**Driverless pallet stacker: product brief**

**Who needs it, and why**
- Factories and warehouses that move pallets between floor places and open-fronted stands all day.
- The buyer runs the trucks and pays for their repairs. Its fitters have hand tools and buy wear parts from trade catalogues.

**What it must do**
- Carry 2,000 kg with the load's centre 600 mm from the fork heel.
- Raise the fork tops to 1,600 mm. A full lift with full load takes at most 15 s.
- Travel at 1.1 m/s or more with full load on level floors.
- Find its way without wires or tape in the floor.
- Work an 8-hour shift, topping up unattended at a dock. A flat truck must also take charge from a hand-plugged lead.
- Give staff a screen, start, stop and key at standing height.

**What it must fit**
- Pallets 1,200 x 1,000 x 150 mm, open underneath. There are three runners 135 mm wide, with openings 100 mm high between them. The stands are open below too.
- Doorways: at most 2,200 mm high with the forks down.
- Width at most 1,100 mm.
- At most 750 mm from fork heel to the truck's far end.
- Turning radius at most 1,750 mm.
- Unladen mass at most 1,000 kg, for upper floors.

**Surroundings and rules**
- Indoors, dry, smooth concrete, people walking nearby.
- ISO 3691-4 for driverless trucks.

**Upkeep**
- Wheels and lifting gear are adjusted or changed without cutting or welding.

**Volume, cost and maker**
- 200 a year.
- Build cost aim: 14,000 euros, without software.
- The maker is a steel fabricator with a small machine shop. It has no budget for press tools or moulds, and its largest mill takes work up to 1,100 mm long.

**Design reasoning**

**What the load asks of the truck**

The load weighs 19.6 kN, 600 mm behind the fork heel. The pallet is open below, so something may stand on the floor under the load. The openings are only 100 mm high, and everything that enters must fit in them.

A counterbalanced truck loses on mass. With its axle 200 mm from the heel, its own weight can act at most 550 mm beyond that, at the truck's far end. It would need 2,000 x 800 / 550 = 2,910 kg to balance the load. The limit is 1,000 kg. I therefore put two fixed legs under the forks. The load's centre lies 275 mm inside the leg rollers' pivots, and no counterweight is needed.

**Legs and forks in a 100 mm opening**

Lowered, the fork tops stand at 90 mm. Each leg is an S355 bar, 120 x 60 mm, 18 mm above the floor. The rollers carry 1,025/1,300 of the load, 7.7 kN a leg; with the truck's share I take 8.4 kN. At the yoke this gives 8,400 x 1,050 / 72,000 = 123 MPa, and the leg springs 7 mm.

Each leg ends in a rocker with two 80 mm rollers, so that both stay on the floor. The rocker tilts 6 degrees, which lifts a roller's top to about 86 mm. The fork's 6 mm back has its underside at 84 mm, so it has a window over each roller.

A fork is a channel folded from 6 mm plate, 180 x 70 mm. Alone it would see 9,810 x 635 / 15,200 = 410 MPa at the carriage plate, above the steel's yield of 355. Two 15 x 60 mm bars inside bring that to about 170 MPa. Folding and sawn bar need no tooling.

**A mast that goes through the door**

The carriage's rollers are 540 mm apart. They take the load's moment about the chains: 19.6 kN x 813 mm / 540 mm / 2 = 15 kN each. With one fixed mast the upper rollers would reach 1,640 + 590 + 45 = 2,275 mm, already over the door; the 40 mm above 1,600 make up for the forks' sag under load. Rollers 400 mm apart would carry 20 kN each, and the tie and navigation head above them would still pass 2,200 mm.

So the mast has a fixed stage 1,780 mm high and an inner stage 1,460 mm long. Both use the same rolled channel, 120 x 60 mm, which saves a second stock size. A rail bends at 15 kN x 540 mm / 98,400 mm³ = 82 MPa. The top tie is a U in front of the rails, so that the inner stage can rise behind it.

**One ram, two chains**

Full load makes the raised forks sag. The mast leans an estimated 0.3 degrees, or 0.0052 rad. The legs' spring tilts the truck by 7 / 1,300 = 0.0054. The inner rails' own bend turns the carriage by 8,100,000 x 445 / (210,000 x 5,900,000) = 0.0029, and the rollers' play by up to 1.3 / 795 + 1.3 / 540 = 0.004. At the fork tips, 1,425 mm behind the ram, these make 1,425 x 0.0175 = 25 mm; the bending of the forks, the chains and the tyres add an estimated 10 mm. The empty forks therefore rise to 1,640 mm.

A ram that pushed the carriage directly would need 1,550 mm of stroke. Standing on the deck it would be about 2,110 mm high when closed, and the carriage would need a tower of that height to hang from it. I use a 775 mm stroke and let two leaf chains double it. With an estimated 145 kg of carriage and 125 kg of inner stage, the ram lifts 9.81 x (2 x 2,145 + 125) = 43 kN. A 63 mm bore does that at 139 bar; the relief valve opens at 160 bar.

The pump gives 11 l/min, or about 58 mm/s at the ram and twice that at the forks. A full lift takes 13 s. That takes 43 kN x 58 mm/s = 2.5 kW, from a 3 kW power pack. Each chain bears 10.5 kN against a strength of 75 kN. The ram stands between two ball seats, so the mast's bending does not load its gland.

**Steering about rollers that cannot swivel**

Swivelling rollers do not fit the pallet, so the truck must turn about a point on the rollers' line. Two fixed driven wheels at the front would drag the rollers sideways. One driven wheel that steers 90 degrees each way turns the truck about the midpoint between the legs. The bumper's corner then sweeps 1,571 mm.

- **Traction:** the motor gives 4.8 N m, and 28:1 makes about 120 N m after losses. Rolling at 2% of 2,930 kg needs 575 N x 0.115 m = 66 N m. At 3,000 rpm the 230 mm wheel runs at 1.29 m/s.
- **Steering:** at the gearbox's 1,200 kg wheel limit, scrubbing on the spot takes about 0.6 x 11.8 kN x 19 mm = 134 N m. The geared servo is rated for 150 and peaks at 300.
- **Bearing:** a crossed roller ring rated 135 kN static hangs under the deck.

Two sprung castors steady the truck. Each presses with 1.1 kN as fitted and 2.3 kN at its stop, so the drive wheel keeps its grip.

**653 mm from heel to bumper**

A battery in front of the drive would add its 195 mm and make 848 mm from heel to bumper. I stack instead: drive at the bottom, battery and power pack on a shelf at 640 mm, electrical plate above, and the screen on the sloping top. The lithium iron phosphate battery holds 25.6 V x 210 Ah = 5.4 kWh.

The cabinet is dry indoors, so plain slots cool it. The cover is three panels of 1.5 mm steel, cut, folded and welded. Moulded covers would need tools that 200 a year do not pay for.

**Heavy steel on a small mill**

The whole chassis is too long for the mill. Deck, drive well, skirts, castor shelves and bumper ledge are therefore welded into a drive box 942 mm wide. The seats of steering ring and steering gearhead are milled in one set-up, which fixes their gear centres. The box is then welded to legs and mast, far from those seats.

Plate is laser- or plasma-cut, and bars and channels are sawn. Pins, axles and gears are turned, because their fits need it, and the gears' teeth are hobbed. Drive gearbox, power pack, cylinder, bearings, castors, chains and controllers are bought. This serves both the cost aim and the buyer's spares.

**Seeing, stopping and the wires that move**

A navigation lidar stands at the top, 1,990 mm high, above the lowered mast. A low scanner and a bumper guard the front, and sensors in the fork tips watch the rear. Stop button, bumper and scanner go in two channels to a safety controller. It removes drive torque and drops the contactor, the brake and the lowering valve.

The carriage's cable is a spiral that runs over a sheave beside the chains. The turning motor's leads hang in a slack bow. Charging and scanner leads have loops and plugs, so the service hatch can be laid aside.

**Assembly and repair**

Running gear and drive go into the painted chassis first, then the shelf, ram, inner stage and carriage. Stops screwed into the inner rails follow, then crosshead and chains, then electrics, head and cover.

The cover comes off with eight screws. To change a load roller, a fitter draws the rocker's pin, lowers the rocker out of the leg and drives out the spring pins that hold the roller's axle. Chains are evened with a spanner. A 2 mm shim comes out above each castor for every 2 mm that the drive tyre wears.

**Check against the brief**

- 2,000 kg at 600 mm: met for strength in the sums above, missed for long use. The ground weld toes on the forks are the weak spot, at an estimated 250 MPa; fatigue is to be tested. At the usual 100 MPa for two million cycles they last about 2,000,000 x (100 / 250)³ = 128,000 full lifts, and then a crack could drop the load. Before release the forks must be folded from plate thicker than 6 mm. The legs leave only 84 − 78 = 6 mm under the backs, so the forks may have to grow wider towards the middle runner as well; how much has to be worked out, and it costs mass. The model still has the forks of 6 mm plate.
- 1,600 mm lift: met empty, at 1,640 mm; not shown with full load. That lowers the tips by about 35 mm, to 1,605 mm, but the 5 mm left hang on the estimates in the sag. The mast's lean and the bending of the forks have to be worked out, and the sag is to be tested; beyond 40 mm the ram needs a longer stroke. A stroke of 755 mm would do for the empty forks only, and leave the laden tips 35 mm too low. Full lift in 15 s: met, 13 s by calculation.
- 1.1 m/s: met, 1.29 m/s with the forks low. Above 300 mm of fork height, or forks first, the truck is held to 0.3 m/s. Empty at full lift, it would tip at an estimated 2.4 m/s², and its brake can give 2.8. From 0.3 m/s it cannot go over: its mass centre must first rise by 3% of its height, about 25 mm, and a dead stop lifts it at most 0.3² / 19.6 = 0.005 m.
- Pallet: met, 90 mm forks in a 100 mm opening. Only 25 mm is left beside each outer runner, so the fork noses taper. Stands: met, they are open below, and legs and rollers run in under them at most 86 mm high.
- Height 1,990 mm, width 962 mm, heel to front 653 mm, turning radius 1,571 mm: all met. The paired rollers scrub a little in tight turns.
- Mass: not settled. The parts as drawn add up to about 930 kg, 70 kg under the limit, and the stronger forks come on top; their mass has to be worked out, and the truck is to be weighed.
- No guides in the floor: met with the forks low. Above about 860 mm of fork height the raised rails hide part of the lidar's rear view, and a tall load can do so sooner; whether the truck still finds its place by the rest is to be tested.
- 8-hour shift: to be tested. The battery alone allows 670 W on average. Dock and hand charging: both provided.
- Controls at standing height: met, centred at 1,475 mm.
- ISO 3691-4, and sideways stability with a raised load: to be tested.
- Repair without cutting or welding: met for wheels, rollers, chains and ram. The forks are welded into the carriage, which is changed whole: it lifts out once chains, crosshead, the inner rails' stops, its cable and the height encoder's wire are off.
- 14,000 euros: not costed. Bought drive units, one mast section and folded sheet serve it.

design.py (build123d, millimetres) builds the pieces and their assembly, and ends with product, the parts list, where each made piece names the folder of its shop programs. Its other words: bodies: what moves as one, the first standing still; joins: how the copies of a body hold; joints: a tree, each at 0 in the pose drawn; stops: copies that meet at the end of a range; couples: gears, screws, belts and cables; rolls: how it runs on the floor; springs: their two ends; cables: drawn only; order: each copy with the way it comes from, and how far; show: about six seconds of the product at work; along: threaded on before the wire is fixed; carries: the load of its use; yearly: how many are made in a year; spec: the ratings, loads, sizes and flows of such a product; drives: what moves each axis; tools: tool points with their payload. Part 1 of 5:

FILE: design.py
"""Driverless pallet stacker, 2000 kg to 1600 mm. x is forward, y to the truck's left, z up; the cover's rear edge is x = 0."""

import math
from functools import cache

from build123d import *


SIDES = (-1, 1)  # right, left
UP, DOWN, AHEAD, BACK, LEFT, RIGHT = (0, 0, 1), (0, 0, -1), (1, 0, 0), (-1, 0, 0), (0, 1, 0), (0, -1, 0)
PITCH = {3: 0.5, 4: 0.7, 5: 0.8, 6: 1, 8: 1.25, 10: 1.5, 12: 1.75, 16: 2}  # ISO metric coarse
CLEAR = {3: 3.4, 4: 4.5, 5: 5.5, 6: 6.6, 8: 9, 10: 11, 12: 13.5, 16: 17.5}  # ISO 273 medium
TIGHT = 0.03  # holes of press fits are reamed so much under size
PLATE = 15  # heavy plate of chassis, mast and carriage
SKIN, SKIN_R = 1.5, 1.5  # covers: thickness, inner bend radius


def polar(r, angle, centre=(0, 0)):
    return centre[0] + r * math.cos(math.radians(angle)), centre[1] + r * math.sin(math.radians(angle))


def ring_of(count, circle, first=0):
    return [polar(circle / 2, first + k * 360 / count) for k in range(count)]


def corners_of(dx, dy, centre=(0, 0)):
    return [(centre[0] + i * dx / 2, centre[1] + j * dy / 2) for i in SIDES for j in SIDES]


# Cover
COVER_X, COVER_Y, COVER_LOW, COVER_TOP = 275, 460, 320, 1590
KNEE_Z, BROW_X, FACET, ROOF_X = 1362, 118, 85, 38
SLOPE = math.degrees(math.atan2(COVER_X - BROW_X, COVER_TOP - KNEE_Z))
ROOM_X, ROOM_Y, ROOM_TOP = COVER_X - SKIN, COVER_Y - SKIN, COVER_TOP - SKIN  # inside the cover
REST, REST_X, REST_Y = (60, 12, 3), 90, 300  # the cover stands on the deck on four rests
PANEL_W, PANEL_H, PANEL_T = 350, 215, 2
PANEL_WINDOW, PANEL_STUDS = (312, 184), corners_of(332, 198)
SCREEN_AT, SCREEN_BEZEL, SCREEN_BODY, SCREEN_GLASS, SCREEN_RISE = -32, (262, 188, 6), (236, 150, 36), (217, 136), 5
SCREEN_HOLES = corners_of(190, 168, (SCREEN_AT, 0))
BUTTON_HOLE, BUTTON_X, BUTTON_STEP, LEGEND_T = 22.3, 135, 66, 1  # IEC 60947-5-1 panel hole
BUTTONS = [(BUTTON_X, k * BUTTON_STEP) for k in (1, 0, -1)]  # stop, start, key

# Chassis
LEG_Y, LEG_W, LEG_H, LEG_TOP, LEG_END = 250, 120, 60, 78, -1135
LEG_LOW, YOKE_X, YOKE_T = LEG_TOP - LEG_H, -190, 50
GUSSET_W, GUSSET_H, GUSSET_Y = 40, 75, 348
DECK_Z, DECK_BACK, DECK_TONGUE = 325, -132, 222
DECK_TOP = DECK_Z + PLATE
WELL_Y, WELL_T, WELL_BACK, WELL_LOW, WELL_R = 205, 10, -102, 40, 148  # walls round the drive
SKIRT_X, SKIRT_Y, SKIRT_BACK, SKIRT_END, SKIRT_T, SKIRT_R = 240, 452, -40, 200, 8, 10
SKIRT_LOW, LEDGE_T, LEDGE_X, LEDGE_Y, LEDGE_R = 48, 6, 274, 471, 120
BUMPER_X, BUMPER_Y, BUMPER_R, BUMPER_LOW, BUMPER_TOP, BUMPER_CORE = 288, 481, 132, 30, 53, 12
BUMPER_HOLES = [(x, s * y) for s in SIDES for x, y in ((-20, 461), (210, 422), (260, 168))] + [(260, 0)]
HATCH_Y, HATCH_LOW, HATCH_TOP, HATCH_T = 236, 59, 318, 3
HATCH_HOLES = [(s * 222, z) for s in SIDES for z in (90, 160, 230, 300)]
SCANNER_X, SCANNER_Z, SCANNER_WINDOW, SCANNER_HOLES, SCANNER_PLUG = 250, 108, (96, 98), [(0, s * 22) for s in SIDES], (-25, 36, 20)
POCKET, POCKET_DEEP, POCKET_HOLE = (100, 102), 32, 18  # behind the scanner; the M12 plug of its lead passes the hole
CHARGE_Z, CHARGE_BLOCK, CONTACT, CONTACT_SUNK = 266, (124, 104, 34), (84, 26, 5), 4
CHARGE_HOLES, CONTACT_ROWS, CONTACT_HOLES = corners_of(104, 84), (-19, 19), (-26, 26)
TERMINAL_D, TERMINAL_SPIGOT, TERMINAL_L, TERMINAL_THREAD, CABLE_LUG_T = 12, 8, 41, 14, 3
SOCKET_X, SOCKET_Z, SOCKET_FACE, SOCKET_BODY, SOCKET_HOLES = 35, 272, (50, 85, 3), (32, 52, 24), (-35, 35)
DECK_SLOT, DECK_DUCT = (200, 171, 70, 62), (50, -400)  # cable ways
COUPLER_AT, COUPLER, COUPLER_LAP, COUPLER_POLES, COUPLER_HOLES = (190, 200), (46, 52, 21), 11.5, (10, -10), [(0, 24), (0, 42)]  # the hatch's charging leads unplug here
M12_AT, M12_D, M12_L, M12_AXIS, M12_HOLES = (140, 200), 15, 45, 10, [(s * 14, 10) for s in SIDES]  # and its scanner's lead here

# Load rollers
ROLLER_D, ROLLER_W, ROLLER_STEP, ROLLER_SHIM = 80, 90, 55, 2
ROCKER_X, ROCKER_Z, ROCKER_T, ROCKER_H, ROCKER_PIN, ROLLER_PIN = -1240, 44, 12, 50, 25, 20
CHEEK_T, CHEEK_TOP, CHEEK_FRONT, CHEEK_NOSE = 12, 72, -1010, 75
AXLE_PIN_D, AXLE_PIN_L = 5, 40  # ISO 8752
BRIDGE_W, BRIDGE_T, ROCKER_SWING, ROCKER_BUSH = 36, 5, 6, 28  # ISO 3547 bushes at 14 MPa
LOCK_X, LOCK_H, LOCK_T, LOCK_HOLES = (9, 34), 46, 4, [(23, s * 14) for s in SIDES]  # the lock plate lies in a slot of the rocker pin
NIPPLE_WELL, NIPPLE_SUNK, NIPPLE_THREAD, GREASE_HOLE = 14, 4, 8, 3

# Castors
CASTOR_X, CASTOR_Y, CASTOR_D, CASTOR_W, CASTOR_H, CASTOR_TRAIL = 108, 340, 100, 50, 140, 38
CASTOR_PLATE, CASTOR_HOLES, CARRIER_T, CASTOR_SHELF_Z = (135, 110, 8), corners_of(105, 80), 10, 216
CASTOR_SHIM, CASTOR_SHIMS = 2, 2  # one comes out for each 2 mm that the drive tyre wears
GUIDE_D, GUIDE_STEP, GUIDE_BUSH, DROOP, BUMP = 20, 70, 23, 4, 10
CARRIER_Z = CASTOR_H + CASTOR_SHIMS * CASTOR_SHIM
GUIDE_LOW = CARRIER_Z + CARRIER_T
GUIDE_L, SPRING_L = DECK_TOP + DROOP - GUIDE_LOW, CASTOR_SHELF_Z - GUIDE_LOW
SPRING_OD, SPRING_WIRE, SPRING_COILS, SPRING_FREE = 42, 6, 5, 72  # 57 N/mm: 570 N each as fitted, 2.3 kN on a castor at its stop
GUIDES = [(CASTOR_X, s * CASTOR_Y + k * GUIDE_STEP) for s in SIDES for k in SIDES]

# Steered drive
STEER_X, WHEEL_D, WHEEL_W, STEER_RANGE = 60, 230, 75, 90
CAM_ANGLE, CAM_T, CAM_REACH, CAM_NOSE = 303, 5, 135, 24
AXLE_Z, WHEEL_HOLES, HUB_FACE, WHEEL_WEB = WHEEL_D / 2, ring_of(5, 80, 90), -22, 12
RING_BORE, RING_OD, RING_H, RING_TRACK, RING_SUNK, RING_CLEAR = 115, 240, 28, 178, 2, 192
RING_Z = DECK_Z + RING_SUNK - RING_H
RING_HOLES, GEAR_HOLES, MOTOR_HOLES = ring_of(12, 217), ring_of(6, 139, CAM_ANGLE - 300), ring_of(6, 139, CAM_ANGLE - 270)
MODULE, GEAR_TEETH, PINION_TEETH, BACKLASH = 3, 92, 17, 0.15
GEAR_W, GEAR_BOSS, GEAR_BORE, PINION_W, PINION_BORE, KEY_W, KEY_L = 25, 3, 90, 28, 16, 5, 25
GEAR_Z = RING_Z - GEAR_BOSS - GEAR_W
PINION_ANGLE, PINION_Z = 75, GEAR_Z - 2
PINION_AT = polar(MODULE * (GEAR_TEETH + PINION_TEETH) / 2, PINION_ANGLE, (STEER_X, 0))
PINION_TURN = PINION_ANGLE + 180 + (PINION_ANGLE * GEAR_TEETH / 360 % 1 + 0.5) * 360 / PINION_TEETH  # tooth in gap
CUP_D, CUP_FLANGE, CUP_LIP, CUP_DEEP, CUP_FLOOR = 80, 116, 8, 40, 12
CUP_HOLES, GEARHEAD_HOLES = ring_of(4, 98, PINION_ANGLE + 45), ring_of(4, 52, PINION_ANGLE + 45)
GEARHEAD_Z, GEARHEAD_PILOT, SERVO_L = DECK_TOP - CUP_DEEP + CUP_FLOOR, 40, 200
GEARBOX_HOLES, GEARBOX_DOWEL, GEARBOX_FLANGE = [polar(100, a) for a in (-30, 30, 70, 110, 150, 210)], (0, 85), 14
DOWEL_SLOT, DOWEL_SLOT_R, DOWEL_SLOT_DEEP = (8.04, 10), 4, 11  # radial: the spigot centres the gearbox, and its dowel only sets the angle
DOWEL_SUNK, DOWEL_TIGHT = 10, 0.01  # a light press in the gearbox's cast iron
LAY_Y, SPUR_RATIO, BEVEL_RATIO = -75, 5, 5.6
MOTOR_D, MOTOR_L, MOTOR_FLANGE, MOTOR_FOOT, MOTOR_PILOT, MOTOR_SHAFT, MOTOR_BOX = 124, 172, 160, 12, 95, 20, CAM_ANGLE - 300
BRAKE_Z, BRAKE_D, BRAKE_L, BRAKE_HOLES = DECK_TOP + MOTOR_L, 128, 48.4, ring_of(3, 112, 90)
ENCODER_L, ENCODER_HOLES = 28, ring_of(2, 72, 90)
STOP_PINS = [polar(128, CAM_ANGLE + s * (STEER_RANGE + 16), (STEER_X, 0)) for s in SIDES]  # the cam's flank meets them 8 degrees past the range
LIMIT_ANGLES, LIMIT_R, LIMIT_HOLES = [CAM_ANGLE + s * (STEER_RANGE + 8) for s in SIDES], 118, (-13, 13)  # and trips these 2 degrees past it

# Mast
RAIL_X, RAIL_Y, RAIL_D, RAIL_W, RAIL_T, MAST_TOP = -62, 375, 120, 60, 15, 1780
RAIL_FRONT, RAIL_BACK = RAIL_X + RAIL_D / 2, RAIL_X - RAIL_D / 2
TIE_T, TIE_X, TIE_Y, TIE_BAR, TIE_EAR, TIE_R = 25, 110, 395, 70, -60, 65
FORK_LOW, FORK_HIGH, FORK_TOP = 90, 1640, 220  # top of the forks: lowered, raised without load, as drawn; full load lowers the raised tips by 35
RAM_RANGE = [(FORK_LOW - FORK_TOP) / 2, (FORK_HIGH - FORK_TOP) / 2]
STAGE_Y, STAGE_Z, STAGE_L, STAGE_STUBS = RAIL_Y - RAIL_W - 5, 150, 1460, (55, 850)  # inner stage
STAGE_TIE_Y, LOWER_TIE_Z, STAGE_TIE_H, STAGE_TIE_T = 285, 820, 120, 12  # the ties pass bulkhead and cover at 28: ISO 13854 asks 25 for a finger
STOP_W, STOP_H, STOP_L, STOP_HOLES = 40, 30, 80, (-22, 22)  # the carriage's stops end flush with the inner rails, 15 over its upper rollers at full lift
CREEP_HEIGHT, SWITCH_X, SWITCH_D, SWITCH_L, SWITCH_GAP, SWITCH_NUT = 300, RAIL_FRONT - 6, 18, 70, 3, (24, 4)  # the height switch sees the left inner rail while the forks are lower
SWITCH_Z = STAGE_Z + (CREEP_HEIGHT - FORK_TOP) / 2
STUB_SPIGOT, STUB_COLLAR, STUB_D, MAST_ROLLER_D, MAST_ROLLER_W, PAD_T = 25, 7, 35, 89.2, 32, 9.5  # 0.8 of play in a channel rolled to 90 +-0.5
MAST_SHIM = 1  # 0 to 2 behind each roller, to set the side play after welding
ROLLER_SEAT = STUB_COLLAR + MAST_SHIM
RAM_X, RAM_BORE, RAM_OD, RAM_ROD, BARREL_L, RAM_PORT = -90, 63, 75, 45, 945, (10, 55)
# The ram is a strut between two ball seats, and leans 0.3 degrees with the laden mast. It buckles at 200 kN, four times the relief's force
SEAT_BORE, SEAT_D, SEAT_H, SEAT_R, SEAT_SUNK, SEAT_PIN_L = 20, 55, 20, 30, 12, 35  # ISO 12240-3
STAY_HOLES, STAY_T, STAY_SLEEVE, STAY_FLOAT, STAY_PLAY = [(52, s * 30) for s in SIDES], 8, 12, 3, 2  # the stay moves 1.7, and only keeps the barrel from turning
HOSE_D, HOSE_R, HOSE_END_L, PORT_D, PORT_L, PORT_PITCH = 18, 90, 48, 16.66, 10, 1.337  # EN 857 2SC DN10, G 3/8
PULLEY_Z, PULLEY_Y, CHAIN_R, CHAIN_D = 1440, 135, 62, 16
CROSSHEAD_BACK, CROSSHEAD_W, CROSSHEAD_LOW, CROSSHEAD_TOP, PIN_D, JOURNAL_D = -35, 80, -80, 40, 50, 40
ROD_SHOULDER, ROD_NECK = -60, (36, -17, -5)  # the neck's diameter and ends, from the shoulder
CROSSHEAD_HOLES = corners_of(44, 72, (0, (CROSSHEAD_LOW + CROSSHEAD_TOP) / 2))
PULLEY_W, PULLEY_D, PULLEY_TREAD, PULLEY_LIP, PULLEY_BORE, PULLEY_BEARING = 48, 138, 30, 4, 80, 18
PULLEY_IN = PULLEY_Y - PULLEY_W / 2
SHEAVE_Y, SHEAVE_L, SHEAVE_CABLE, SHEAVE_GROOVE = -70, 60, 6, 8
KEEPER_X, KEEPER_Y, KEEPER_Z, KEEPER_T, KEEPER_HOLES, KEEPER_THREAD = (-25, 45), 165, 74, 8, [(30, s * 25) for s in SIDES], 20
ANCHOR_THREAD, ANCHOR_D, ANCHOR_EYE, ANCHOR_UNDER, ANCHOR_PIN = 95, 35, 127, 35, 8  # a chain's two anchors take up 56 and let out 24
ANCHOR_SLOT, ANCHOR_SLOTS, ANCHOR_THROAT = 6.8, [s * 4.95 for s in SIDES], 11  # ISO 4347 clevis for the inner link of BL634 (LH1234): two pairs of plates, 3.3 x 18.1
ANCHOR_R, ANCHOR_HALF, ANCHOR_FILLET = 9.5, 14, 7  # the next link's plates come to 10 from the pin
SPLIT_PIN_D, SPLIT_PIN_L, SPLIT_PIN_Z, SPLIT_PIN_SPREAD = 3.2, 25, 6, 70  # ISO 1234

# Carriage
FORK_L, FORK_W, FORK_H, FORK_T, FORK_R, HEEL_X, FORK_FRONT, FORK_NOSE = 1150, 180, 70, 6, 14, -365, -235, 130
NOSE_W, NOSE_H, NOSE_R = 90, (45, 35), 8  # width at the tip, depth at root and tip, bend radius
FORK_WINDOW = (60, 100)  # over each load roller
DOUBLER_L, DOUBLER_H, DOUBLER_T = 700, 60, 15
TOE_H, SLOT_PLAY, EAR_W, EAR_LOW = 80, 0.3, 16, -38  # the plates that take the forks' moment
POST_D, POST_W, POST_YS, CARRIAGE_Y, CARRIAGE_TOP = 35, 20, (190, 310), 320, 548
POST_LOW = FORK_TOP + 12  # the posts end clear of the forks' backs and of the carriage plate's weld
CARRIAGE_X = HEEL_X + POST_D + PLATE  # front face of the carriage plate
CAP_T, CAP_X, HOOP_W, HOOP_T, HOOP_H, HOOP_R = 8, (-385, -295), 50, 8, 105, 50
WING_Y, WING_STUBS = STAGE_Y - RAIL_W - 5, (50, 590)  # roller plates
ANCHOR_BAR_Z, ANCHOR_BAR_T, ANCHOR_BAR_FRONT, ANCHOR_BAR_DUCT = 500, 25, -128, (-265, 0)
HEEL_SWITCH_X, HEEL_SWITCH_Z, HEEL_SWITCH_HOLES, HEEL_BEAM = -270, FORK_TOP - 46, (-18, 18), 35
TIP_SENSOR_X, TIP_SENSOR_HOLES = HEEL_X - FORK_L + 35, (-12, 12)
JUNCTION_X, JUNCTION_HOLES, JUNCTION_THREAD = -175, [(-20, -32), (20, -32)], 11

# Cabinet
FRAME_D, FRAME_W, FRAME_Y, FRAME_TOP, FRAME_THREAD = 40, 16, 345, 1500, 12
BULKHEAD_X, BULKHEAD_DUCT = RAIL_FRONT + FRAME_D, (FRAME_Y, 1535)
SADDLE_Z, SADDLE_HOLES, SADDLE_THREAD = 1608, (-19, 19), 9  # saddles hold the head's cables on the left rail
BUNDLE_X, BUNDLE_SADDLES = TIE_X - TIE_BAR / 2, (-60, 200)  # and under the top tie
GUARD_ZS, BULKHEAD_ZS, RACK_ZS = (420, 590), (720, 1000), (1090, 1470)  # rows of screws
GUARD_LOW, GUARD_BACK, GUARD_Y, GUARD_BACK_Y, HOSE_Y = 372, -42, 125, 82, -195
SHELF_Z, SHELF_T, SHELF_TONGUE, SHELF_SLOT = 640, 10, (-48, -92, 50), (160, 398, 90, 50)
GLAND_AT, GLAND_D = (RAM_X + CHAIN_R, SHEAVE_Y), 16
SHELF_TOP = SHELF_Z + SHELF_T
PILLAR, PILLAR_THREAD, PILLARS = 30, 24, [(x, s * 270) for s in SIDES for x in (60, 215)]
BATTERY_AT, BATTERY, BATTERY_FOOT = (143, 50), (195, 560, 400), 6
BATTERY_HOLES, BATTERY_POLES = corners_of(110, 590), {"plus": (57, 160), "minus": (57, -240), "can": (57, -10)}
PACK_AT, PACK_TANK, PACK_HOLES, PACK_FLANGE, PACK_OUTLET, PACK_TOP = (135, -355), 150, corners_of(124, 124), 10, (110, 15), 345
PACK_POLES, PUMP_MOTOR_HOLES, PUMP_BLOCK_H = [(30, s * 24) for s in SIDES], [(s * 68, 0) for s in SIDES], 80
DRAW_WIRE_AT, DRAW_WIRE_HOLES, DRAW_WIRE_THREAD, WIRE_AT, WIRE_THREAD = (-150, 60), [(0, s * 33) for s in SIDES], 11, (-164, 60), 10
SPACER_L, RACK_T, RACK_Y, RACK_LOW, RACK_TOP = 7.5, 8, 365, 1072, 1490
RACK_FACE = BULKHEAD_X + SKIN + SPACER_L + RACK_T
UNIT_FOOT, UNIT_EAR, PLUG_H = 4, 8, 12
UNITS = {  # width, height, depth; terminals and sockets
    "pump": ((120, 130, 55), {"plus": (-40, -35), "minus": (-13, -35), "motor plus": (13, -35), "motor minus": (40, -35), "key": (-35, 35), "can": (0, 35), "safe": (35, 35)}),
    "traction": ((190, 140, 65), {"plus": (-70, -40), "minus": (-35, -40), "U": (20, -40), "V": (45, -40), "W": (70, -40), "can": (-50, 40), "key": (-15, 40), "safe": (20, 40), "encoder": (60, 40)}),
    "steering": ((110, 130, 45), {"plus": (-38, -35), "minus": (-12, -35), "motor": (30, -35), "can": (-38, 35), "key": (-12, 35), "safe": (12, 35), "encoder": (38, 35)}),
    "contactor": ((56, 70, 60), {"in": (-14, -12), "out": (14, -12), "coil": (-14, 20), "mirror": (14, 20)}),
    "fuse": ((36, 110, 30), {"in": (0, -38), "out": (0, 38)}),
    "fuses": ((50, 130, 30), {"bus": (-15, -48), **{k + 1: (15, 32 * k - 16) for k in range(3)}}),  # three MIDI fuses, 30 between their bolts, on one bus bar
    "computer": ((190, 130, 55), {k: (30 * n - 75, -45) for n, k in enumerate(("supply", "can", "lidar", "radio", "screen", "safety"))}),
    "safety": ((100, 110, 50), {k: (19 * (n - (len(row) - 1) / 2), y) for y, row in (
        (-35, ("computer", "scanner", "bumper", "mirror")), (0, ("pilot", "speed", "angle", "height", "forks")), (35, ("stop", "drives", "board", "supply"))) for n, k in enumerate(row)}),
    "converter": ((80, 110, 45), {"plus": (-26, -35), "minus": (0, -35), "out": (26, -35), "key": (0, 35)}),
    "sounder": ((56, 56, 35), {"in": (0, -16)}),
    "connector": ((40, 110, 35), {k: (0, 22 * n - 44) for n, k in enumerate(("key", "start", "cover", "stop", "screen"))}),
}
RACK = {  # kind, y, z, turn
    "pump": ("pump", -255, 1165, 0), "traction": ("traction", -75, 1165, 0), "steering": ("steering", 95, 1165, 0),
    "main": ("contactor", 200, 1165, 0), "charge": ("contactor", 262, 1165, 0), "fuse": ("fuse", 322, 1165, 0),
    "panel": ("connector", -110, 1278, 90), "drives": ("fuses", 50, 1280, 90), "branches": ("fuses", 250, 1280, -90),
    "computer": ("computer", -235, 1385, 0), "safety": ("safety", -75, 1385, 0), "converter": ("converter", 225, 1385, 0), "sounder": ("sounder", 310, 1385, 0),
}
BOARD, BOARD_AT, BOARD_HOLES, STANDOFF_L = (170, 110, 1.6), (75, 1385), corners_of(158, 98), 15
BOARD_PLUGS = {"supply": (-60, -44), "stop": (-38, -44), "main": (-12, -44), "brake": (12, -44), "valve": (36, -44), "charge": (60, -44),
               "can": (-58, 44), "inputs": (-16, 44), "lamps": (32, 44), "sounder": (58, 44)}

# Head
HEAD_BACK, HEAD_X, HEAD_Y, HEAD_FACET, HEAD_LOW, HEAD_CHIN, HEAD_TOP, HEAD_SLOPE_X, HEAD_SILL = 113.5, 218.5, 241.5, 55, 1673.5, 1733, 1795, 152, 1735  # inside faces
LID_T, LID_BACK, LID_TAIL, LID_HOLES = 6, 45, 115, [(x, s * 98) for s in SIDES for x in (60, 92)]
LUG_T, LUG_W, LUG_HOLES = 8, 30, [(x, s * 226) for s in SIDES for x in (128, 150)]
LAMP_Y, LAMP_Z, AERIAL_X, AERIAL_Z, AERIAL_L, BALL_X, BALL_Z = 130, 1764, 126, 1756, 138, 150, 1709
BALL_STALK = 30
RADIO_Z, RADIO_HOLES = 1705, (-45, 45)
LIDAR_X, LEVEL_Z, LEVEL_T, LEVEL_STUDS, LIDAR_HOLES = 130, 1805, 8, [(-62, 0), (56, -65), (56, 65)], corners_of(70, 70)
RISER, RISER_R, HOOD, HOOD_NOSE = (95, 95, 52), 8, (98, 107, 13), (86, -39)
LIDAR_Z = LEVEL_Z + LEVEL_T + RISER[2] + SKIN
LIDAR_W, LIDAR_BASE, LIDAR_BODY, LIDAR_HEAD_D, LIDAR_H = 98, 30, 62, 70, 124
SPOT_X, SPOT_Y, SPOT_Z, SPOT_D, SPOT_TILT, SPOT_T = 75, -298, 1706, 72, 15, 3

# Load
PALLET, PALLET_FRONT, PALLET_DECK, PALLET_RUNNER = (1200, 1000, 150), -415, 50, 135
PALLET_TOP = FORK_TOP + PALLET_DECK
CARTON, CARTON_XS, CARTON_Y = (545, 760, 255), (-750, -1345), -115
CRATE, CRATE_STACKS, CRATE_Y = (410, 560, 310), ((-725, 2), (-1325, 3)), -175


# Features that several pieces share

def seat(at, way=UP):
    """A place whose z axis points along way."""
    return Location(Plane(origin=at, z_dir=way))


def block(x, y, z, mode=Mode.ADD):
    with Locations((min(x), min(y), min(z))):
        Box(*[max(span) - min(span) for span in (x, y, z)], align=Align.MIN, mode=mode)


def rods(d, starts, way, length, mode=Mode.ADD):
    with Locations(*[seat(start, way) for start in starts]):
        Cylinder(d / 2, length, align=(Align.CENTER, Align.CENTER, Align.MIN), mode=mode)


def disc(d, low, high, at=(0, 0), mode=Mode.ADD):
    rods(d, [(*at, low)], UP, high - low, mode)


def bores(d, starts, way, depth):
    rods(d, starts, way, depth, Mode.SUBTRACT)


def level(spots, z):
    return [(x, y, z) for x, y in spots]


def outline(corners, plane=Plane.XY):
    """A polygon; a corner with a third number is rounded to that radius."""
    with BuildSketch(plane) as sketch:
        Polygon(*[corner[:2] for corner in corners], align=None)
        for corner in corners:
            if len(corner) > 2:
                fillet(sketch.vertices().sort_by_distance((*corner[:2], 0))[0], corner[2])
    return sketch.sketch


def both_sides(half):
    """Completes an outline that is symmetric about its first axis."""
    return half + [(corner[0], -corner[1], *corner[2:]) for corner in reversed(half)]


def slab(corners, thick, plane=Plane.XY, mode=Mode.ADD):
    extrude(outline(corners, plane), amount=thick, dir=plane.z_dir, mode=mode)


def rounded(w, h, r, centre=(0, 0)):
    return [(centre[0] + i * w / 2, centre[1] + j * h / 2, r) for i, j in ((-1, -1), (1, -1), (1, 1), (-1, 1))]


def spin(*runs, mode=Mode.ADD):
    """Revolves (diameter, z) points about z: the outside from the top down, then the inside likewise."""
    outside, inside = runs if len(runs) == 2 else (runs[0], [(0, runs[0][0][1]), (0, runs[0][-1][1])])
    points = list(dict.fromkeys((d / 2, z) for d, z in outside + inside[::-1]))
    revolve(outline(points, Plane.XZ), axis=Axis.Z, mode=mode)


def shaped_holes(profile, starts, way):
    with BuildPart(mode=Mode.PRIVATE) as tool:
        spin(profile)
    with Locations(*[seat(start, way) for start in starts]):
        add(tool.part, mode=Mode.SUBTRACT)


def upright(spots, x):
    return [(x, y, z) for y, z in spots]


def sideways(spots, y=0):
    return [(x, y, z) for x, z in spots]


def shifted(spots, by):
    return [(x + by[0], y + by[1]) for x, y in spots]


def tap_drill(d):
    return round(d - PITCH[d] + 0.001, 1)


def blind_threads(d, starts, way, depth):
    """Thread to depth, core hole three pitches further, and the drill's point."""
    core, floor = tap_drill(d), depth + 3 * PITCH[d]
    shaped_holes([(d, 0), (d, depth), (core, depth), (core, floor), (0, floor + 0.3 * core)], starts, way)


def countersinks(d, starts, way, depth, sunk=0.0):
    """For ISO 10642 heads."""
    mouth = 2.24 * d + 2 * sunk
    shaped_holes([(mouth, 0), (CLEAR[d], (mouth - CLEAR[d]) / 2), (CLEAR[d], depth)], starts, way)


def bush_seats(starts):
    """Through the plate from above, with a lead-in."""
    shaped_holes([(GUIDE_BUSH + 1, 0), (GUIDE_BUSH, 0.5), (GUIDE_BUSH, PLATE)], starts, DOWN)


def strip(line, thick, r):
    """Corners of a bent strip that lies to the left of line, with inner bend radius r."""
    points = [Vector(*p) for p in line]
    normals = [Vector(a.Y - b.Y, b.X - a.X).normalized() for a, b in zip(points, points[1:])]
    near, far = [], []
    for p, before, after in zip(points, normals[:1] + normals, normals + normals[-1:]):
        q, turn = p + (before + after) * (thick / (1 + before.dot(after))), before.cross(after).Z
        radii = ((), ()) if abs(turn) < 1e-6 else ((r + thick,), (r,)) if turn > 0 else ((r,), (r + thick,))
        near.append((p.X, p.Y, *radii[0]))
        far.append((q.X, q.Y, *radii[1]))
    return near + far[::-1]


def fold(walls, bends, inside, thick=SKIN, r=SKIN_R):
    """Folded sheet from the corners of its inner faces; bends lists the pairs of walls that are one blank."""
    sharp = [[Vector(p) for p in wall] for wall in walls]
    middles = [sum(wall[1:], wall[0]) / len(wall) for wall in sharp]
    normals = [(wall[1] - wall[0]).cross(wall[2] - wall[1]).normalized() for wall in sharp]
    normals = [n if n.dot(m - Vector(inside)) > 0 else -n for n, m in zip(normals, middles)]
    walls, lines = list(sharp), []
    for i, j in bends:
        corner = next(p for p in sharp[j] if abs((p - sharp[i][0]).dot(normals[i])) < 1e-6)
        along, angle = normals[i].cross(normals[j]).normalized(), normals[i].get_angle(normals[j])
        starts = []
        for k, inward in ((i, normals[i].cross(along)), (j, along.cross(normals[j]))):
            start, kept = corner + inward * (r * math.tan(math.radians(angle / 2))), []
            for p, q in zip(walls[k], walls[k][1:] + walls[k][:1]):  # the wall ends where the bend begins
                a, b = (p - start).dot(inward), (q - start).dot(inward)
                kept += [p] * (a > 0) + ([p + (q - p) * (a / (a - b))] if a * b < 0 else [])
            walls[k] = kept
            starts.append((k, start, inward))
        lines.append((along, angle, starts))
    for wall, normal in zip(walls, normals):
        extrude(Face(Wire.make_polygon(wall)), amount=thick, dir=normal)
    for along, angle, starts in lines:
        spans = [[(p - start).dot(along) for p in walls[k] if abs((p - start).dot(inward)) < 1e-6] for k, start, inward in starts]
        (k, start, _), relief = starts[0], thick
        a, b = start + along * (max(map(min, spans)) + relief), start + along * (min(map(max, spans)) - relief)
        edge = Face(Wire.make_polygon([a, b, b + normals[k] * thick, a + normals[k] * thick]))
        revolve(edge, axis=Axis(start - normals[k] * r, along), revolution_arc=angle)


def teeth(count):
    """Involute spur gear, 20 degrees, with a tooth on +x."""
    pitch = MODULE * count / 2
    base, root, tip = pitch * math.cos(math.radians(20)), pitch - 1.25 * MODULE, pitch + MODULE
    involute = lambda r: math.tan(math.acos(base / r)) - math.acos(base / r)
    half = lambda r: math.degrees((math.pi * MODULE / 2 - BACKLASH) / (2 * pitch) + involute(pitch) - involute(max(r, base)))
    low = max(base, root)  # the hob rounds the roots, which are drawn sharp
    radii = [low + (tip - low) * f for f in (0, 0.15, 0.4, 0.7, 1)]
    with BuildSketch() as gear:
        with BuildLine():
            for k in range(count):
                mid, step = k * 360 / count, 360 / count
                for side in SIDES:
                    Spline(*[polar(r, mid + side * half(r)) for r in radii])
                    if root < low:
                        Line(polar(root, mid + side * half(low)), polar(low, mid + side * half(low)))
                ThreePointArc(polar(tip, mid - half(tip)), polar(tip, mid), polar(tip, mid + half(tip)))
                ThreePointArc(polar(root, mid + half(low)), polar(root, mid + step / 2), polar(root, mid + step - half(low)))
        make_face()
    return gear.sketch


def pin_outside(d, low, high, lead=1):
    return [(d - 2 * lead, high), (d, high - lead), (d, low + lead), (d - 2 * lead, low)]


def bore_inside(d, low, high, lead=0.5):
    return pin_outside(d, low, high, -lead)[:1] + [(d, high - lead), (d, low + lead)] + pin_outside(d, low, high, -lead)[3:]


SIDE_VIEW = Plane.XZ  # sketches in x and z, extruded toward -y
FRONT_VIEW = Plane.YZ  # sketches in y and z, extruded toward +x


# Chassis: MAG welded. The drive box (deck, well, skirts) is welded and machined by itself, and then joined to legs and mast, far from its seats

def make_leg():
    """One bar from the rollers to the front of the mast: 120 MPa and 7 mm of spring at rated load. The weld toes on its flanks are ground."""
    with BuildPart() as leg:
        block((LEG_END, RAIL_FRONT), (-LEG_W / 2, LEG_W / 2), (0, LEG_H))
    return leg.part


DRAW_WIRE_SPOTS, FOOT_W = shifted(DRAW_WIRE_HOLES, DRAW_WIRE_AT), RAIL_Y - LEG_Y - LEG_W / 2


def make_yoke():  # between the legs
    with BuildPart() as yoke:
        block((YOKE_X, RAIL_FRONT), (LEG_W / 2 - LEG_Y, LEG_Y - LEG_W / 2), (0, YOKE_T))
        disc(2 * WELL_R, 0, YOKE_T, (STEER_X, 0), Mode.SUBTRACT)  # the drive swings here
        blind_threads(5, level(DRAW_WIRE_SPOTS, YOKE_T), DOWN, DRAW_WIRE_THREAD)
    return yoke.part


def make_mast_foot():
    with BuildPart() as foot:
        block((YOKE_X, RAIL_FRONT), (-FOOT_W / 2, FOOT_W / 2), (0, YOKE_T))
    return foot.part


def make_leg_cheek():
    low, top, front = LEG_LOW - ROCKER_Z, CHEEK_TOP - ROCKER_Z, CHEEK_FRONT - ROCKER_X
    with BuildPart() as cheek:
        slab([(-CHEEK_NOSE, low, 20), (front, low, 6), (front, top, 6), (-CHEEK_NOSE, top, 20)], CHEEK_T, SIDE_VIEW)
        bores(ROCKER_PIN, [(0, 0, 0)], RIGHT, CHEEK_T)
        bores(6, sideways(LOCK_HOLES), RIGHT, CHEEK_T)
    return cheek.part


def make_leg_bridge():  # ties the cheeks and stops the rocker
    with BuildPart() as bridge:
        block((-BRIDGE_W / 2, BRIDGE_W / 2), (-LEG_W / 2, LEG_W / 2), (0, BRIDGE_T))
    return bridge.part


def make_gusset():
    with BuildPart() as gusset:
        block((-GUSSET_W, 0), (-GUSSET_W / 2, GUSSET_W / 2), (0, GUSSET_H))
    return gusset.part


def channel(length):
    slab([(-RAIL_D / 2, 0), (RAIL_D / 2, 0), (RAIL_D / 2, RAIL_W), (RAIL_D / 2 - RAIL_T, RAIL_W), (RAIL_D / 2 - RAIL_T, RAIL_T),
          (RAIL_T - RAIL_D / 2, RAIL_T), (RAIL_T - RAIL_D / 2, RAIL_W), (-RAIL_D / 2, RAIL_W)], length)


SADDLE_SPOTS = [(-RAIL_D / 2, RAIL_Y - FRAME_Y + y, SADDLE_Z - LEG_TOP) for y in SADDLE_HOLES]
BUNDLE_SPOTS = [(BUNDLE_X + x, y) for y in BUNDLE_SADDLES for x in SADDLE_HOLES]


def make_outer_rail():
    with BuildPart() as rail:
        channel(MAST_TOP - LEG_TOP)
        blind_threads(4, SADDLE_SPOTS, AHEAD, SADDLE_THREAD)
    return rail.part


def make_top_tie():
    ear = RAIL_Y + 1.5  # the torch leaves a round corner
    with BuildPart() as tie:
        slab(both_sides([(TIE_X - TIE_BAR, RAIL_Y - RAIL_W, 15), (RAIL_FRONT, RAIL_Y - RAIL_W), (RAIL_FRONT, ear, 1.5), (TIE_EAR, ear), (TIE_EAR, TIE_Y, 6),
                         (TIE_X, TIE_Y, TIE_R)]), TIE_T)
        bores(8, level(LID_HOLES + [(SPOT_X, SPOT_Y)], 0), UP, TIE_T)
        blind_threads(4, level(BUNDLE_SPOTS, 0), UP, SADDLE_THREAD)
    return tie.part


WELL_THREADS = {5: shifted(COUPLER_HOLES, COUPLER_AT), 4: shifted(M12_HOLES, M12_AT)}


def make_well_side():
    front = SKIRT_X - SKIRT_T
    with BuildPart() as wall:
        slab([(WELL_BACK, LEG_TOP), (RAIL_FRONT, LEG_TOP), (RAIL_FRONT, WELL_LOW, 5), (front, WELL_LOW), (front, DECK_Z), (WELL_BACK, DECK_Z)], WELL_T, SIDE_VIEW)
        bores(SWITCH_D + 0.5, [(SWITCH_X, 0, SWITCH_Z)], RIGHT, WELL_T)
        for d, spots in WELL_THREADS.items():
            bores(d, sideways(spots), RIGHT, WELL_T)
    return wall.part


def make_well_back():  # carries the ram
    with BuildPart() as wall:
        block((0, WELL_T), (-WELL_Y, WELL_Y), (0, DECK_Z - LEG_TOP))
    return wall.part


def facet_middle(side, x, y):
    return x - FACET / 2, side * (y - FACET / 2)


COVER_SCREWS = [(*spot, DECK_Z + PLATE / 2, way) for s in SIDES for spot, way in (
    ((138, s * ROOM_Y), (0, s, 0)), (facet_middle(s, ROOM_X, ROOM_Y), (1, s, 0)), ((ROOM_X, s * 300), AHEAD))]
COVER_THREAD, COVER_TOP_SCREWS = 13, [(11, s * ROOM_Y, KNEE_Z, (0, s, 0)) for s in SIDES]
LIMIT_SPOTS = [polar(LIMIT_R + r, angle, (STEER_X, 0)) for angle in LIMIT_ANGLES for r in LIMIT_HOLES]
FIXED_ANCHORS = [(RAM_X + CHAIN_R, s * PULLEY_Y) for s in SIDES]
MOVING_ANCHORS = [(RAM_X - CHAIN_R, s * PULLEY_Y) for s in SIDES]


def make_deck():
    with BuildPart() as deck:
        slab(both_sides([(DECK_BACK, DECK_TONGUE, 10), (RAIL_FRONT + 8, DECK_TONGUE, 8), (RAIL_FRONT + 8, RAIL_Y - RAIL_W), (RAIL_FRONT, RAIL_Y - RAIL_W), (RAIL_FRONT, RAIL_Y),
                         (SKIRT_BACK, RAIL_Y), (SKIRT_BACK, ROOM_Y, 15), (ROOM_X - FACET, ROOM_Y, 6), (ROOM_X, ROOM_Y - FACET, 6)]), PLATE)
        disc(RING_CLEAR, 0, PLATE, (STEER_X, 0), Mode.SUBTRACT)
        disc(RING_OD + 0.04, 0, RING_SUNK, (STEER_X, 0), Mode.SUBTRACT)  # seat of the slewing ring
        disc(CUP_D, 0, PLATE, PINION_AT, Mode.SUBTRACT)
        slab(rounded(*DECK_SLOT[2:], 12, DECK_SLOT[:2]), PLATE, mode=Mode.SUBTRACT)
        bores(24, level([DECK_DUCT], 0), UP, PLATE)
        bores(CLEAR[16], level(FIXED_ANCHORS, 0), UP, PLATE)
        bush_seats(level(GUIDES, PLATE))
        bores(12 - TIGHT, level(STOP_PINS, 0), UP, PLATE)
        bores(SEAT_BORE - TIGHT, [(RAM_X, 0, 0)], UP, PLATE)
        bores(8, level(shifted(RING_HOLES, (STEER_X, 0)) + shifted(CUP_HOLES, PINION_AT), 0), UP, PLATE)
        bores(4, level(LIMIT_SPOTS, 0), UP, PLATE)
        for x, y, _, way in COVER_SCREWS:
            blind_threads(5, [(x, y, PLATE / 2)], -Vector(way), COVER_THREAD)
    return deck.part


def skirt(side):
    line = [(SKIRT_BACK, -RAIL_Y), (SKIRT_BACK, -SKIRT_Y), (SKIRT_X - FACET, -SKIRT_Y), (SKIRT_X, FACET - SKIRT_Y), (SKIRT_X, -SKIRT_END)]
    slab([(x, -side * y, *r) for x, y, *r in strip(line, SKIRT_T, SKIRT_R)], DECK_Z - SKIRT_LOW)
    bores(6, [(SKIRT_X, y, z - SKIRT_LOW) for y, z in HATCH_HOLES if y * side > 0], BACK, SKIRT_T)


def make_right_skirt():
    with BuildPart() as right:
        skirt(-1)
        slab(rounded(SOCKET_BODY[0] + 2, SOCKET_BODY[1] + 2, 4, (SOCKET_X, SOCKET_Z - SKIRT_LOW)), SKIRT_T, SIDE_VIEW.offset(SKIRT_Y - SKIRT_T), Mode.SUBTRACT)
        bores(4, [(SOCKET_X, -SKIRT_Y, SOCKET_Z - SKIRT_LOW + z) for z in SOCKET_HOLES], LEFT, SKIRT_T)
    return right.part


def make_left_skirt():
    with BuildPart() as left:
        skirt(1)
    return left.part


def round_the_skirt(x, y, r):
    """From the skirt's outside to an outline with round front corners."""
    bend = SKIRT_R + SKIRT_T
    return both_sides([(SKIRT_X, SKIRT_Y - FACET, bend), (SKIRT_X - FACET, SKIRT_Y, bend), (SKIRT_BACK, SKIRT_Y), (SKIRT_BACK, y, 4), (x, y, r)])


def make_bumper_ledge():
    with BuildPart() as ledge:
        slab(round_the_skirt(LEDGE_X, LEDGE_Y, LEDGE_R), LEDGE_T)
        bores(CLEAR[6], level(BUMPER_HOLES, 0), UP, LEDGE_T)
    return ledge.part


def make_castor_shelf():
    with BuildPart() as shelf:
        slab(rounded(80, SKIRT_Y - SKIRT_T - WELL_Y - WELL_T, 3, (0, (SKIRT_Y - SKIRT_T + WELL_Y + WELL_T) / 2 - CASTOR_Y)), PLATE)
        bush_seats([(0, s * GUIDE_STEP, PLATE) for s in SIDES])
    return shelf.part


FRAME_SPOTS = [(FRAME_D, 0, z - DECK_TOP) for z in GUARD_ZS + BULKHEAD_ZS + RACK_ZS]


def make_frame_bar():
    with BuildPart() as bar:
        block((0, FRAME_D), (-FRAME_W / 2, FRAME_W / 2), (0, FRAME_TOP - DECK_TOP))
        blind_threads(6, FRAME_SPOTS, BACK, FRAME_THREAD)
    return bar.part


def make_pillar():
    with BuildPart() as pillar:
        block((-PILLAR / 2, PILLAR / 2), (-PILLAR / 2, PILLAR / 2), (0, SHELF_Z - DECK_TOP))
        blind_threads(10, [(0, 0, SHELF_Z - DECK_TOP)], DOWN, PILLAR_THREAD)
    return pillar.part


# Running gear

def make_rocker_plate():
    with BuildPart() as rocker:
        with BuildSketch(SIDE_VIEW):
            SlotCenterToCenter(2 * ROLLER_STEP, ROCKER_H)
        extrude(amount=ROCKER_T)
        bores(ROLLER_PIN, [(s * ROLLER_STEP, 0, 0) for s in SIDES], RIGHT, ROCKER_T)
        bores(AXLE_PIN_D, [(s * ROLLER_STEP, -ROCKER_T / 2, ROCKER_H / 2) for s in SIDES], DOWN, ROCKER_H)
        bores(ROCKER_BUSH, [(0, 0, ROCKER_Z - ROLLER_D / 2)], RIGHT, ROCKER_T)
    return rocker.part


ROCKER_SPAN = ROLLER_W / 2 + ROLLER_SHIM + ROCKER_T
ROLLER_PIN_OUTSIDE = pin_outside(ROLLER_PIN - 0.03, -ROCKER_SPAN, ROCKER_SPAN)
AXLE_PIN_ZS = [s * (ROCKER_SPAN - ROCKER_T / 2) for s in SIDES]
CHEEK_SPAN = LEG_W / 2 + CHEEK_T
ROCKER_PIN_ENDS = {1: CHEEK_SPAN + LOCK_T + 3, -1: -CHEEK_SPAN}  # outer, inner
ROCKER_PIN_OUTSIDE = pin_outside(ROCKER_PIN - 0.04, ROCKER_PIN_ENDS[-1], ROCKER_PIN_ENDS[1])
LOCK_SLOT = (CHEEK_SPAN, CHEEK_SPAN + LOCK_T + 0.2)
GREASE_WAYS = {s: abs(end - z) + GREASE_HOLE for (s, end), z in zip(sorted(ROCKER_PIN_ENDS.items()), AXLE_PIN_ZS)}  # depth from each end


def grooves(rows, outside):
    for d, low, high in rows:
        spin([(outside, high), (outside, low)], [(d, high), (d, low)], mode=Mode.SUBTRACT)


def make_roller_pin():
    """It slides through plates and bearings, and comes out when its two spring pins are driven out."""
    with BuildPart() as pin:
        spin(ROLLER_PIN_OUTSIDE)
        bores(AXLE_PIN_D, [(-ROLLER_PIN / 2, 0, z) for z in AXLE_PIN_ZS], AHEAD, ROLLER_PIN)
    return pin.part


def make_rocker_pin():
    """The lock plate keeps it from turning and from sliding. A sunk nipple in each end greases the bush at that end."""
    core, thread = tap_drill(6), NIPPLE_SUNK + NIPPLE_THREAD
    with BuildPart() as pin:
        spin(ROCKER_PIN_OUTSIDE)
        block((LOCK_X[0], ROCKER_PIN), (-ROCKER_PIN, ROCKER_PIN), LOCK_SLOT, Mode.SUBTRACT)
        for s, deep in GREASE_WAYS.items():
            shaped_holes([(NIPPLE_WELL, 0), (NIPPLE_WELL, NIPPLE_SUNK), (6, NIPPLE_SUNK), (6, thread), (core, thread), (core, deep), (0, deep + 0.3 * core)],
                         [(0, 0, ROCKER_PIN_ENDS[s])], (0, 0, -s))
        bores(GREASE_HOLE, [(-ROCKER_PIN / 2, 0, z) for z in AXLE_PIN_ZS], AHEAD, ROCKER_PIN)
    return pin.part


def make_lock_plate():
    with BuildPart() as plate:
        slab(rounded(LOCK_X[1] - LOCK_X[0], LOCK_H, 4, (sum(LOCK_X) / 2, 0)), LOCK_T)
        bores(CLEAR[6], level(LOCK_HOLES, 0), UP, LOCK_T)
    return plate.part


def make_castor_carrier():
    x, y = CASTOR_PLATE[0] / 2, CASTOR_PLATE[1] / 2
    with BuildPart() as carrier:
        slab(both_sides([(-x, y, 5), (-20, GUIDE_STEP + 22, 10), (20, GUIDE_STEP + 22, 10), (x, y, 5)]), CARRIER_T)
        bores(10, level(CASTOR_HOLES, 0), UP, CARRIER_T)
        bores(CLEAR[10], [(0, s * GUIDE_STEP, 0) for s in SIDES], UP, CARRIER_T)
    return carrier.part


def make_castor_shim():
    with BuildPart() as shim:
        slab(rounded(*CASTOR_PLATE[:2], 8), CASTOR_SHIM)
        bores(CLEAR[10], level(CASTOR_HOLES, 0), UP, CASTOR_SHIM)
    return shim.part


GUIDE_COLLAR, GUIDE_THREAD = SPRING_L - BUMP, 22
GUIDE_OUTSIDE = pin_outside(GUIDE_D - 0.04, 0, GUIDE_L)[:2] + [(GUIDE_D - 0.04, GUIDE_COLLAR)] + pin_outside(28, 0, GUIDE_COLLAR, 0.5)


def make_castor_guide():
    with BuildPart() as guide:
        spin(GUIDE_OUTSIDE)
        blind_threads(10, [(0, 0, 0)], UP, GUIDE_THREAD)
        blind_threads(10, [(0, 0, GUIDE_L)], DOWN, GUIDE_THREAD)
    return guide.part


def make_castor_spring():
    with BuildPart() as spring:
        disc(SPRING_OD, 0, SPRING_L)
        disc(SPRING_OD - 2 * SPRING_WIRE, 0, SPRING_L, mode=Mode.SUBTRACT)
    return spring.part


# Steering

GEAR_OD, PINION_OD, GEAR_TOP = MODULE * (GEAR_TEETH + 2), MODULE * (PINION_TEETH + 2), GEAR_W + GEAR_BOSS
GEAR_OUTSIDE = [(RING_BORE - 2, GEAR_TOP + 6), (RING_BORE - 0.02, GEAR_TOP + 5), (RING_BORE - 0.02, GEAR_TOP), (MOTOR_FLANGE, GEAR_TOP), (MOTOR_FLANGE, GEAR_W),
                (GEAR_OD, GEAR_W), (GEAR_OD, 0)]
GEAR_INSIDE, GEAR_SINK = bore_inside(GEAR_BORE, 0, GEAR_TOP + 6, 1), 9
PINION_OUTSIDE, PINION_INSIDE, KEYWAY_TO = [(PINION_OD, PINION_W), (PINION_OD, 0)], bore_inside(PINION_BORE, 0, PINION_W), PINION_BORE / 2 + 2.3  # DIN 6885
CUP_OUTSIDE = [(CUP_FLANGE - 1, CUP_LIP), (CUP_FLANGE, CUP_LIP - 0.5), (CUP_FLANGE, 0), (CUP_D - 0.04, 0), (CUP_D - 0.04, 1 - CUP_DEEP), (CUP_D - 2, -CUP_DEEP)]
CUP_INSIDE = [(69, CUP_LIP), (67, CUP_LIP - 1), (67, CUP_FLOOR - CUP_DEEP), (GEARHEAD_PILOT, CUP_FLOOR - CUP_DEEP), (GEARHEAD_PILOT, CUP_FLOOR - CUP_DEEP - 4),
              (30, CUP_FLOOR - CUP_DEEP - 4), (30, -CUP_DEEP)]
CUP_SINK, ADAPTER_T = 5.5, DECK_TOP - RING_Z - RING_H
ADAPTER_OUTSIDE = [(MOTOR_FLANGE - 1, ADAPTER_T), (MOTOR_FLANGE, ADAPTER_T - 0.5), (MOTOR_FLANGE, 0), (RING_BORE - 0.02, 0), (RING_BORE - 0.02, -5), (RING_BORE - 2, -6)]
ADAPTER_INSIDE = bore_inside(MOTOR_PILOT, -6, ADAPTER_T, 1)

def make_steering_gear():
    with BuildPart() as gear:
        extrude(teeth(GEAR_TEETH), amount=GEAR_W)
        spin(GEAR_OUTSIDE[:5])
        spin(GEAR_INSIDE, mode=Mode.SUBTRACT)
        bores(CLEAR[8], level(GEAR_HOLES, 0), UP, GEAR_TOP)
        bores(14, level(GEAR_HOLES, 0), UP, GEAR_SINK)
        bores(10, level(GEARBOX_HOLES, 0), UP, GEAR_W)
        slab(rounded(*DOWEL_SLOT, DOWEL_SLOT_R, GEARBOX_DOWEL), DOWEL_SLOT_DEEP, mode=Mode.SUBTRACT)
    return gear.part


def make_steering_pinion():
    with BuildPart() as pinion:
        extrude(teeth(PINION_TEETH), amount=PINION_W)
        spin(PINION_INSIDE, mode=Mode.SUBTRACT)
        block((0, KEYWAY_TO), (-KEY_W / 2, KEY_W / 2), (0, PINION_W), Mode.SUBTRACT)
    return pinion.part


def make_gearhead_cup():
    with BuildPart() as cup:
        spin(CUP_OUTSIDE, CUP_INSIDE)
        bores(CLEAR[8], level(CUP_HOLES, 0), UP, CUP_LIP)
        bores(CLEAR[5], level(GEARHEAD_HOLES, -CUP_DEEP), UP, CUP_FLOOR)
        bores(9.5, level(GEARHEAD_HOLES, -CUP_DEEP), UP, CUP_SINK)
    return cup.part


def make_motor_adapter():
    with BuildPart() as adapter:
        spin(ADAPTER_OUTSIDE, ADAPTER_INSIDE)
        bores(CLEAR[8], level(MOTOR_HOLES, 0), UP, ADAPTER_T)
    return adapter.part


def make_steering_cam():
    with BuildPart() as cam:
        slab(both_sides([(30, 35), (58, 58, 6), (86, CAM_NOSE / 2, 8), (CAM_REACH, CAM_NOSE / 2, 3)]), CAM_T)
        disc(MOTOR_D + 1, 0, CAM_T, mode=Mode.SUBTRACT)
        for s in SIDES:  # open slots for two of the motor's screws
            with BuildSketch():
                with Locations(Location((0, 0), 30 * s) * Location((math.hypot(*MOTOR_HOLES[0]) - 10, 0))):
                    SlotCenterToCenter(20, CLEAR[8])
            extrude(amount=CAM_T, mode=Mode.SUBTRACT)
    return cam.part


# Inner stage and lift

STOP_SPOTS = [(x, STAGE_L - STOP_H / 2) for x in STOP_HOLES]


def make_inner_rail():
    with BuildPart() as rail:
        channel(STAGE_L)
        bores(STUB_SPIGOT, [(0, 0, z) for z in STAGE_STUBS], LEFT, RAIL_T)
        bores(12, sideways(STOP_SPOTS), LEFT, RAIL_T)
    return rail.part


def make_carriage_stop():
    """Screwed into the channel once the carriage is in. With the relief valve open, 24 kN would bear on each."""
    with BuildPart() as stop:
        block((-STOP_L / 2, STOP_L / 2), (0, STOP_W), (-STOP_H / 2, STOP_H / 2))
        bores(CLEAR[12], [(x, 0, 0) for x in STOP_HOLES], LEFT, STOP_W)
    return stop.part


def make_lower_tie():
    with BuildPart() as tie:
        slab(rounded(2 * STAGE_TIE_Y, STAGE_TIE_H, 8), STAGE_TIE_T, FRONT_VIEW)
    return tie.part


def make_upper_tie():
    with BuildPart() as tie:
        slab(rounded(2 * STAGE_TIE_Y, STAGE_TIE_H, 8, (0, (CROSSHEAD_LOW + CROSSHEAD_TOP) / 2)), STAGE_TIE_T, FRONT_VIEW)
        countersinks(12, upright(CROSSHEAD_HOLES, STAGE_TIE_T), BACK, STAGE_TIE_T)
    return tie.part


STUB_TOP, STUB_THREAD = STUB_COLLAR + MAST_ROLLER_W - 0.5, 20
STUB_OUTSIDE = [(STUB_D - 2, STUB_TOP), (STUB_D - 0.01, STUB_TOP - 1), (STUB_D - 0.01, STUB_COLLAR), (49, STUB_COLLAR), (49, 0), (STUB_SPIGOT - 0.1, 0),
                (STUB_SPIGOT - 0.1, 2 - RAIL_T), (STUB_SPIGOT - 2, 1 - RAIL_T)]
PAD_OUTSIDE, PAD_SUNK = pin_outside(48, 0, PAD_T, 1), 0.8


def make_stub_axle():
    with BuildPart() as stub:
        spin(STUB_OUTSIDE)
        blind_threads(8, [(0, 0, STUB_TOP)], DOWN, STUB_THREAD)
    return stub.part


def make_thrust_pad():
    with BuildPart() as pad:
        spin(PAD_OUTSIDE)
        countersinks(8, [(0, 0, PAD_T)], DOWN, PAD_T, PAD_SUNK)
    return pad.part


CROSSHEAD_FRONT, CROSSHEAD_THREAD = RAIL_FRONT - RAM_X, 26
ROD_SOCKET, SOCKET_MOUTH = ROD_SHOULDER + SEAT_H - CROSSHEAD_LOW, SEAT_D + 1
ROD_SCREW_Z = ROD_SHOULDER + sum(ROD_NECK[1:]) / 2
CROSSHEAD_SHAPE = [(CROSSHEAD_BACK, CROSSHEAD_LOW, 2), (CROSSHEAD_FRONT, CROSSHEAD_LOW), (CROSSHEAD_FRONT, CROSSHEAD_TOP), (CROSSHEAD_BACK, CROSSHEAD_TOP, 25)]


def make_crosshead():
    with BuildPart() as head:
        slab(CROSSHEAD_SHAPE, CROSSHEAD_W, SIDE_VIEW.offset(-CROSSHEAD_W / 2))
        bores(PIN_D, [(0, -CROSSHEAD_W / 2, 0)], LEFT, CROSSHEAD_W)
        bores(SEAT_D - 0.01, [(0, 0, CROSSHEAD_LOW)], UP, ROD_SOCKET)  # for the ball seat's cup
        bores(SOCKET_MOUTH, [(0, 0, CROSSHEAD_LOW)], UP, ROD_SOCKET - SEAT_SUNK)
        bores(10, [(0, 0, 0)], UP, CROSSHEAD_TOP)  # set screw on the pin
        bores(8, [(0, 0, ROD_SCREW_Z)], BACK, -CROSSHEAD_BACK)  # this screw stands free in the rod's neck, and keeps the rod from dropping out
        blind_threads(12, [(CROSSHEAD_FRONT, y, z) for y, z in CROSSHEAD_HOLES], BACK, CROSSHEAD_THREAD)
        blind_threads(8, level(KEEPER_HOLES, CROSSHEAD_TOP), DOWN, KEEPER_THREAD)
    return head.part


def make_chain_keeper():
    """It lies 5 over the rims of pulleys and sheave, so that neither a slack chain nor the cable can climb out."""
    with BuildPart() as keeper:
        slab(rounded(KEEPER_X[1] - KEEPER_X[0], 2 * KEEPER_Y, 8, (sum(KEEPER_X) / 2, 0)), KEEPER_T)
        bores(CLEAR[8], level(KEEPER_HOLES, 0), UP, KEEPER_T)
    return keeper.part


PIN_SHOULDER = PULLEY_IN + PULLEY_LIP
PIN_CLIP = PIN_SHOULDER + 2 * PULLEY_BEARING
PIN_HALF = [(JOURNAL_D - 2, PIN_CLIP + 7), (JOURNAL_D + 0.01, PIN_CLIP + 6), (JOURNAL_D + 0.01, PIN_SHOULDER), (PIN_D - 2, PIN_SHOULDER), (PIN_D - 0.04, PIN_SHOULDER - 1)]
PIN_OUTSIDE = PIN_HALF + [(d, -z) for d, z in reversed(PIN_HALF)]
PIN_GROOVES = [(37.5, PIN_CLIP, PIN_CLIP + 1.85), (37.5, -PIN_CLIP - 1.85, -PIN_CLIP)]  # DIN 471 40 x 1.75
SHEAVE_CLIP = CROSSHEAD_W / 2 + SHEAVE_L + 1
PIN_GROOVES += [(47, -SHEAVE_CLIP - 2.15, -SHEAVE_CLIP)]  # DIN 471 50 x 2
PULLEY_OUTSIDE = pin_outside(PULLEY_D, 0, PULLEY_W)
PULLEY_INSIDE = [(PULLEY_BORE + 2, PULLEY_W), (PULLEY_BORE - 0.01, PULLEY_W - 1), (PULLEY_BORE - 0.01, PULLEY_LIP), (PULLEY_BORE - 8, PULLEY_LIP), (PULLEY_BORE - 8, 0)]
PULLEY_GROOVE = (2 * CHAIN_R - CHAIN_D, (PULLEY_W - PULLEY_TREAD) / 2, (PULLEY_W + PULLEY_TREAD) / 2)
PULLEY_CLIP = (83.5, PULLEY_LIP + 2 * PULLEY_BEARING, PULLEY_LIP + 2 * PULLEY_BEARING + 2.65)  # DIN 472 80 x 2.5
SHEAVE_MID = -SHEAVE_Y - CROSSHEAD_W / 2 - 0.5
SHEAVE_OUTSIDE = [(64, SHEAVE_L), (66, SHEAVE_L - 1), (66, SHEAVE_MID + 10), (PULLEY_D, SHEAVE_MID + 10), (PULLEY_D, SHEAVE_MID - 10), (66, SHEAVE_MID - 10), (66, 1), (64, 0)]
SHEAVE_INSIDE = bore_inside(PIN_D + 0.15, 0, SHEAVE_L, 1)
SHEAVE_TREAD = (2 * CHAIN_R - SHEAVE_CABLE, SHEAVE_MID - SHEAVE_GROOVE / 2, SHEAVE_MID + SHEAVE_GROOVE / 2)
ANCHOR_L, ANCHOR_FLOOR = ANCHOR_EYE + ANCHOR_R, ANCHOR_EYE - ANCHOR_THROAT
ANCHOR_OUTSIDE = [(ANCHOR_D - 3, ANCHOR_L), (ANCHOR_D - 1, ANCHOR_L - 1), (ANCHOR_D - 1, ANCHOR_THREAD + 5), (16, ANCHOR_THREAD), (16, 1.5), (13, 0)]
ANCHOR_ROOT = ANCHOR_FLOOR - ANCHOR_FILLET


def make_pulley_pin():
    with BuildPart() as pin:
        spin(PIN_OUTSIDE)
        grooves(PIN_GROOVES, PIN_D + 2)
    return pin.part


def make_chain_pulley():
    with BuildPart() as pulley:
        spin(PULLEY_OUTSIDE, PULLEY_INSIDE)
        grooves([PULLEY_GROOVE], PULLEY_D + 2)
        disc(*PULLEY_CLIP, mode=Mode.SUBTRACT)
    return pulley.part
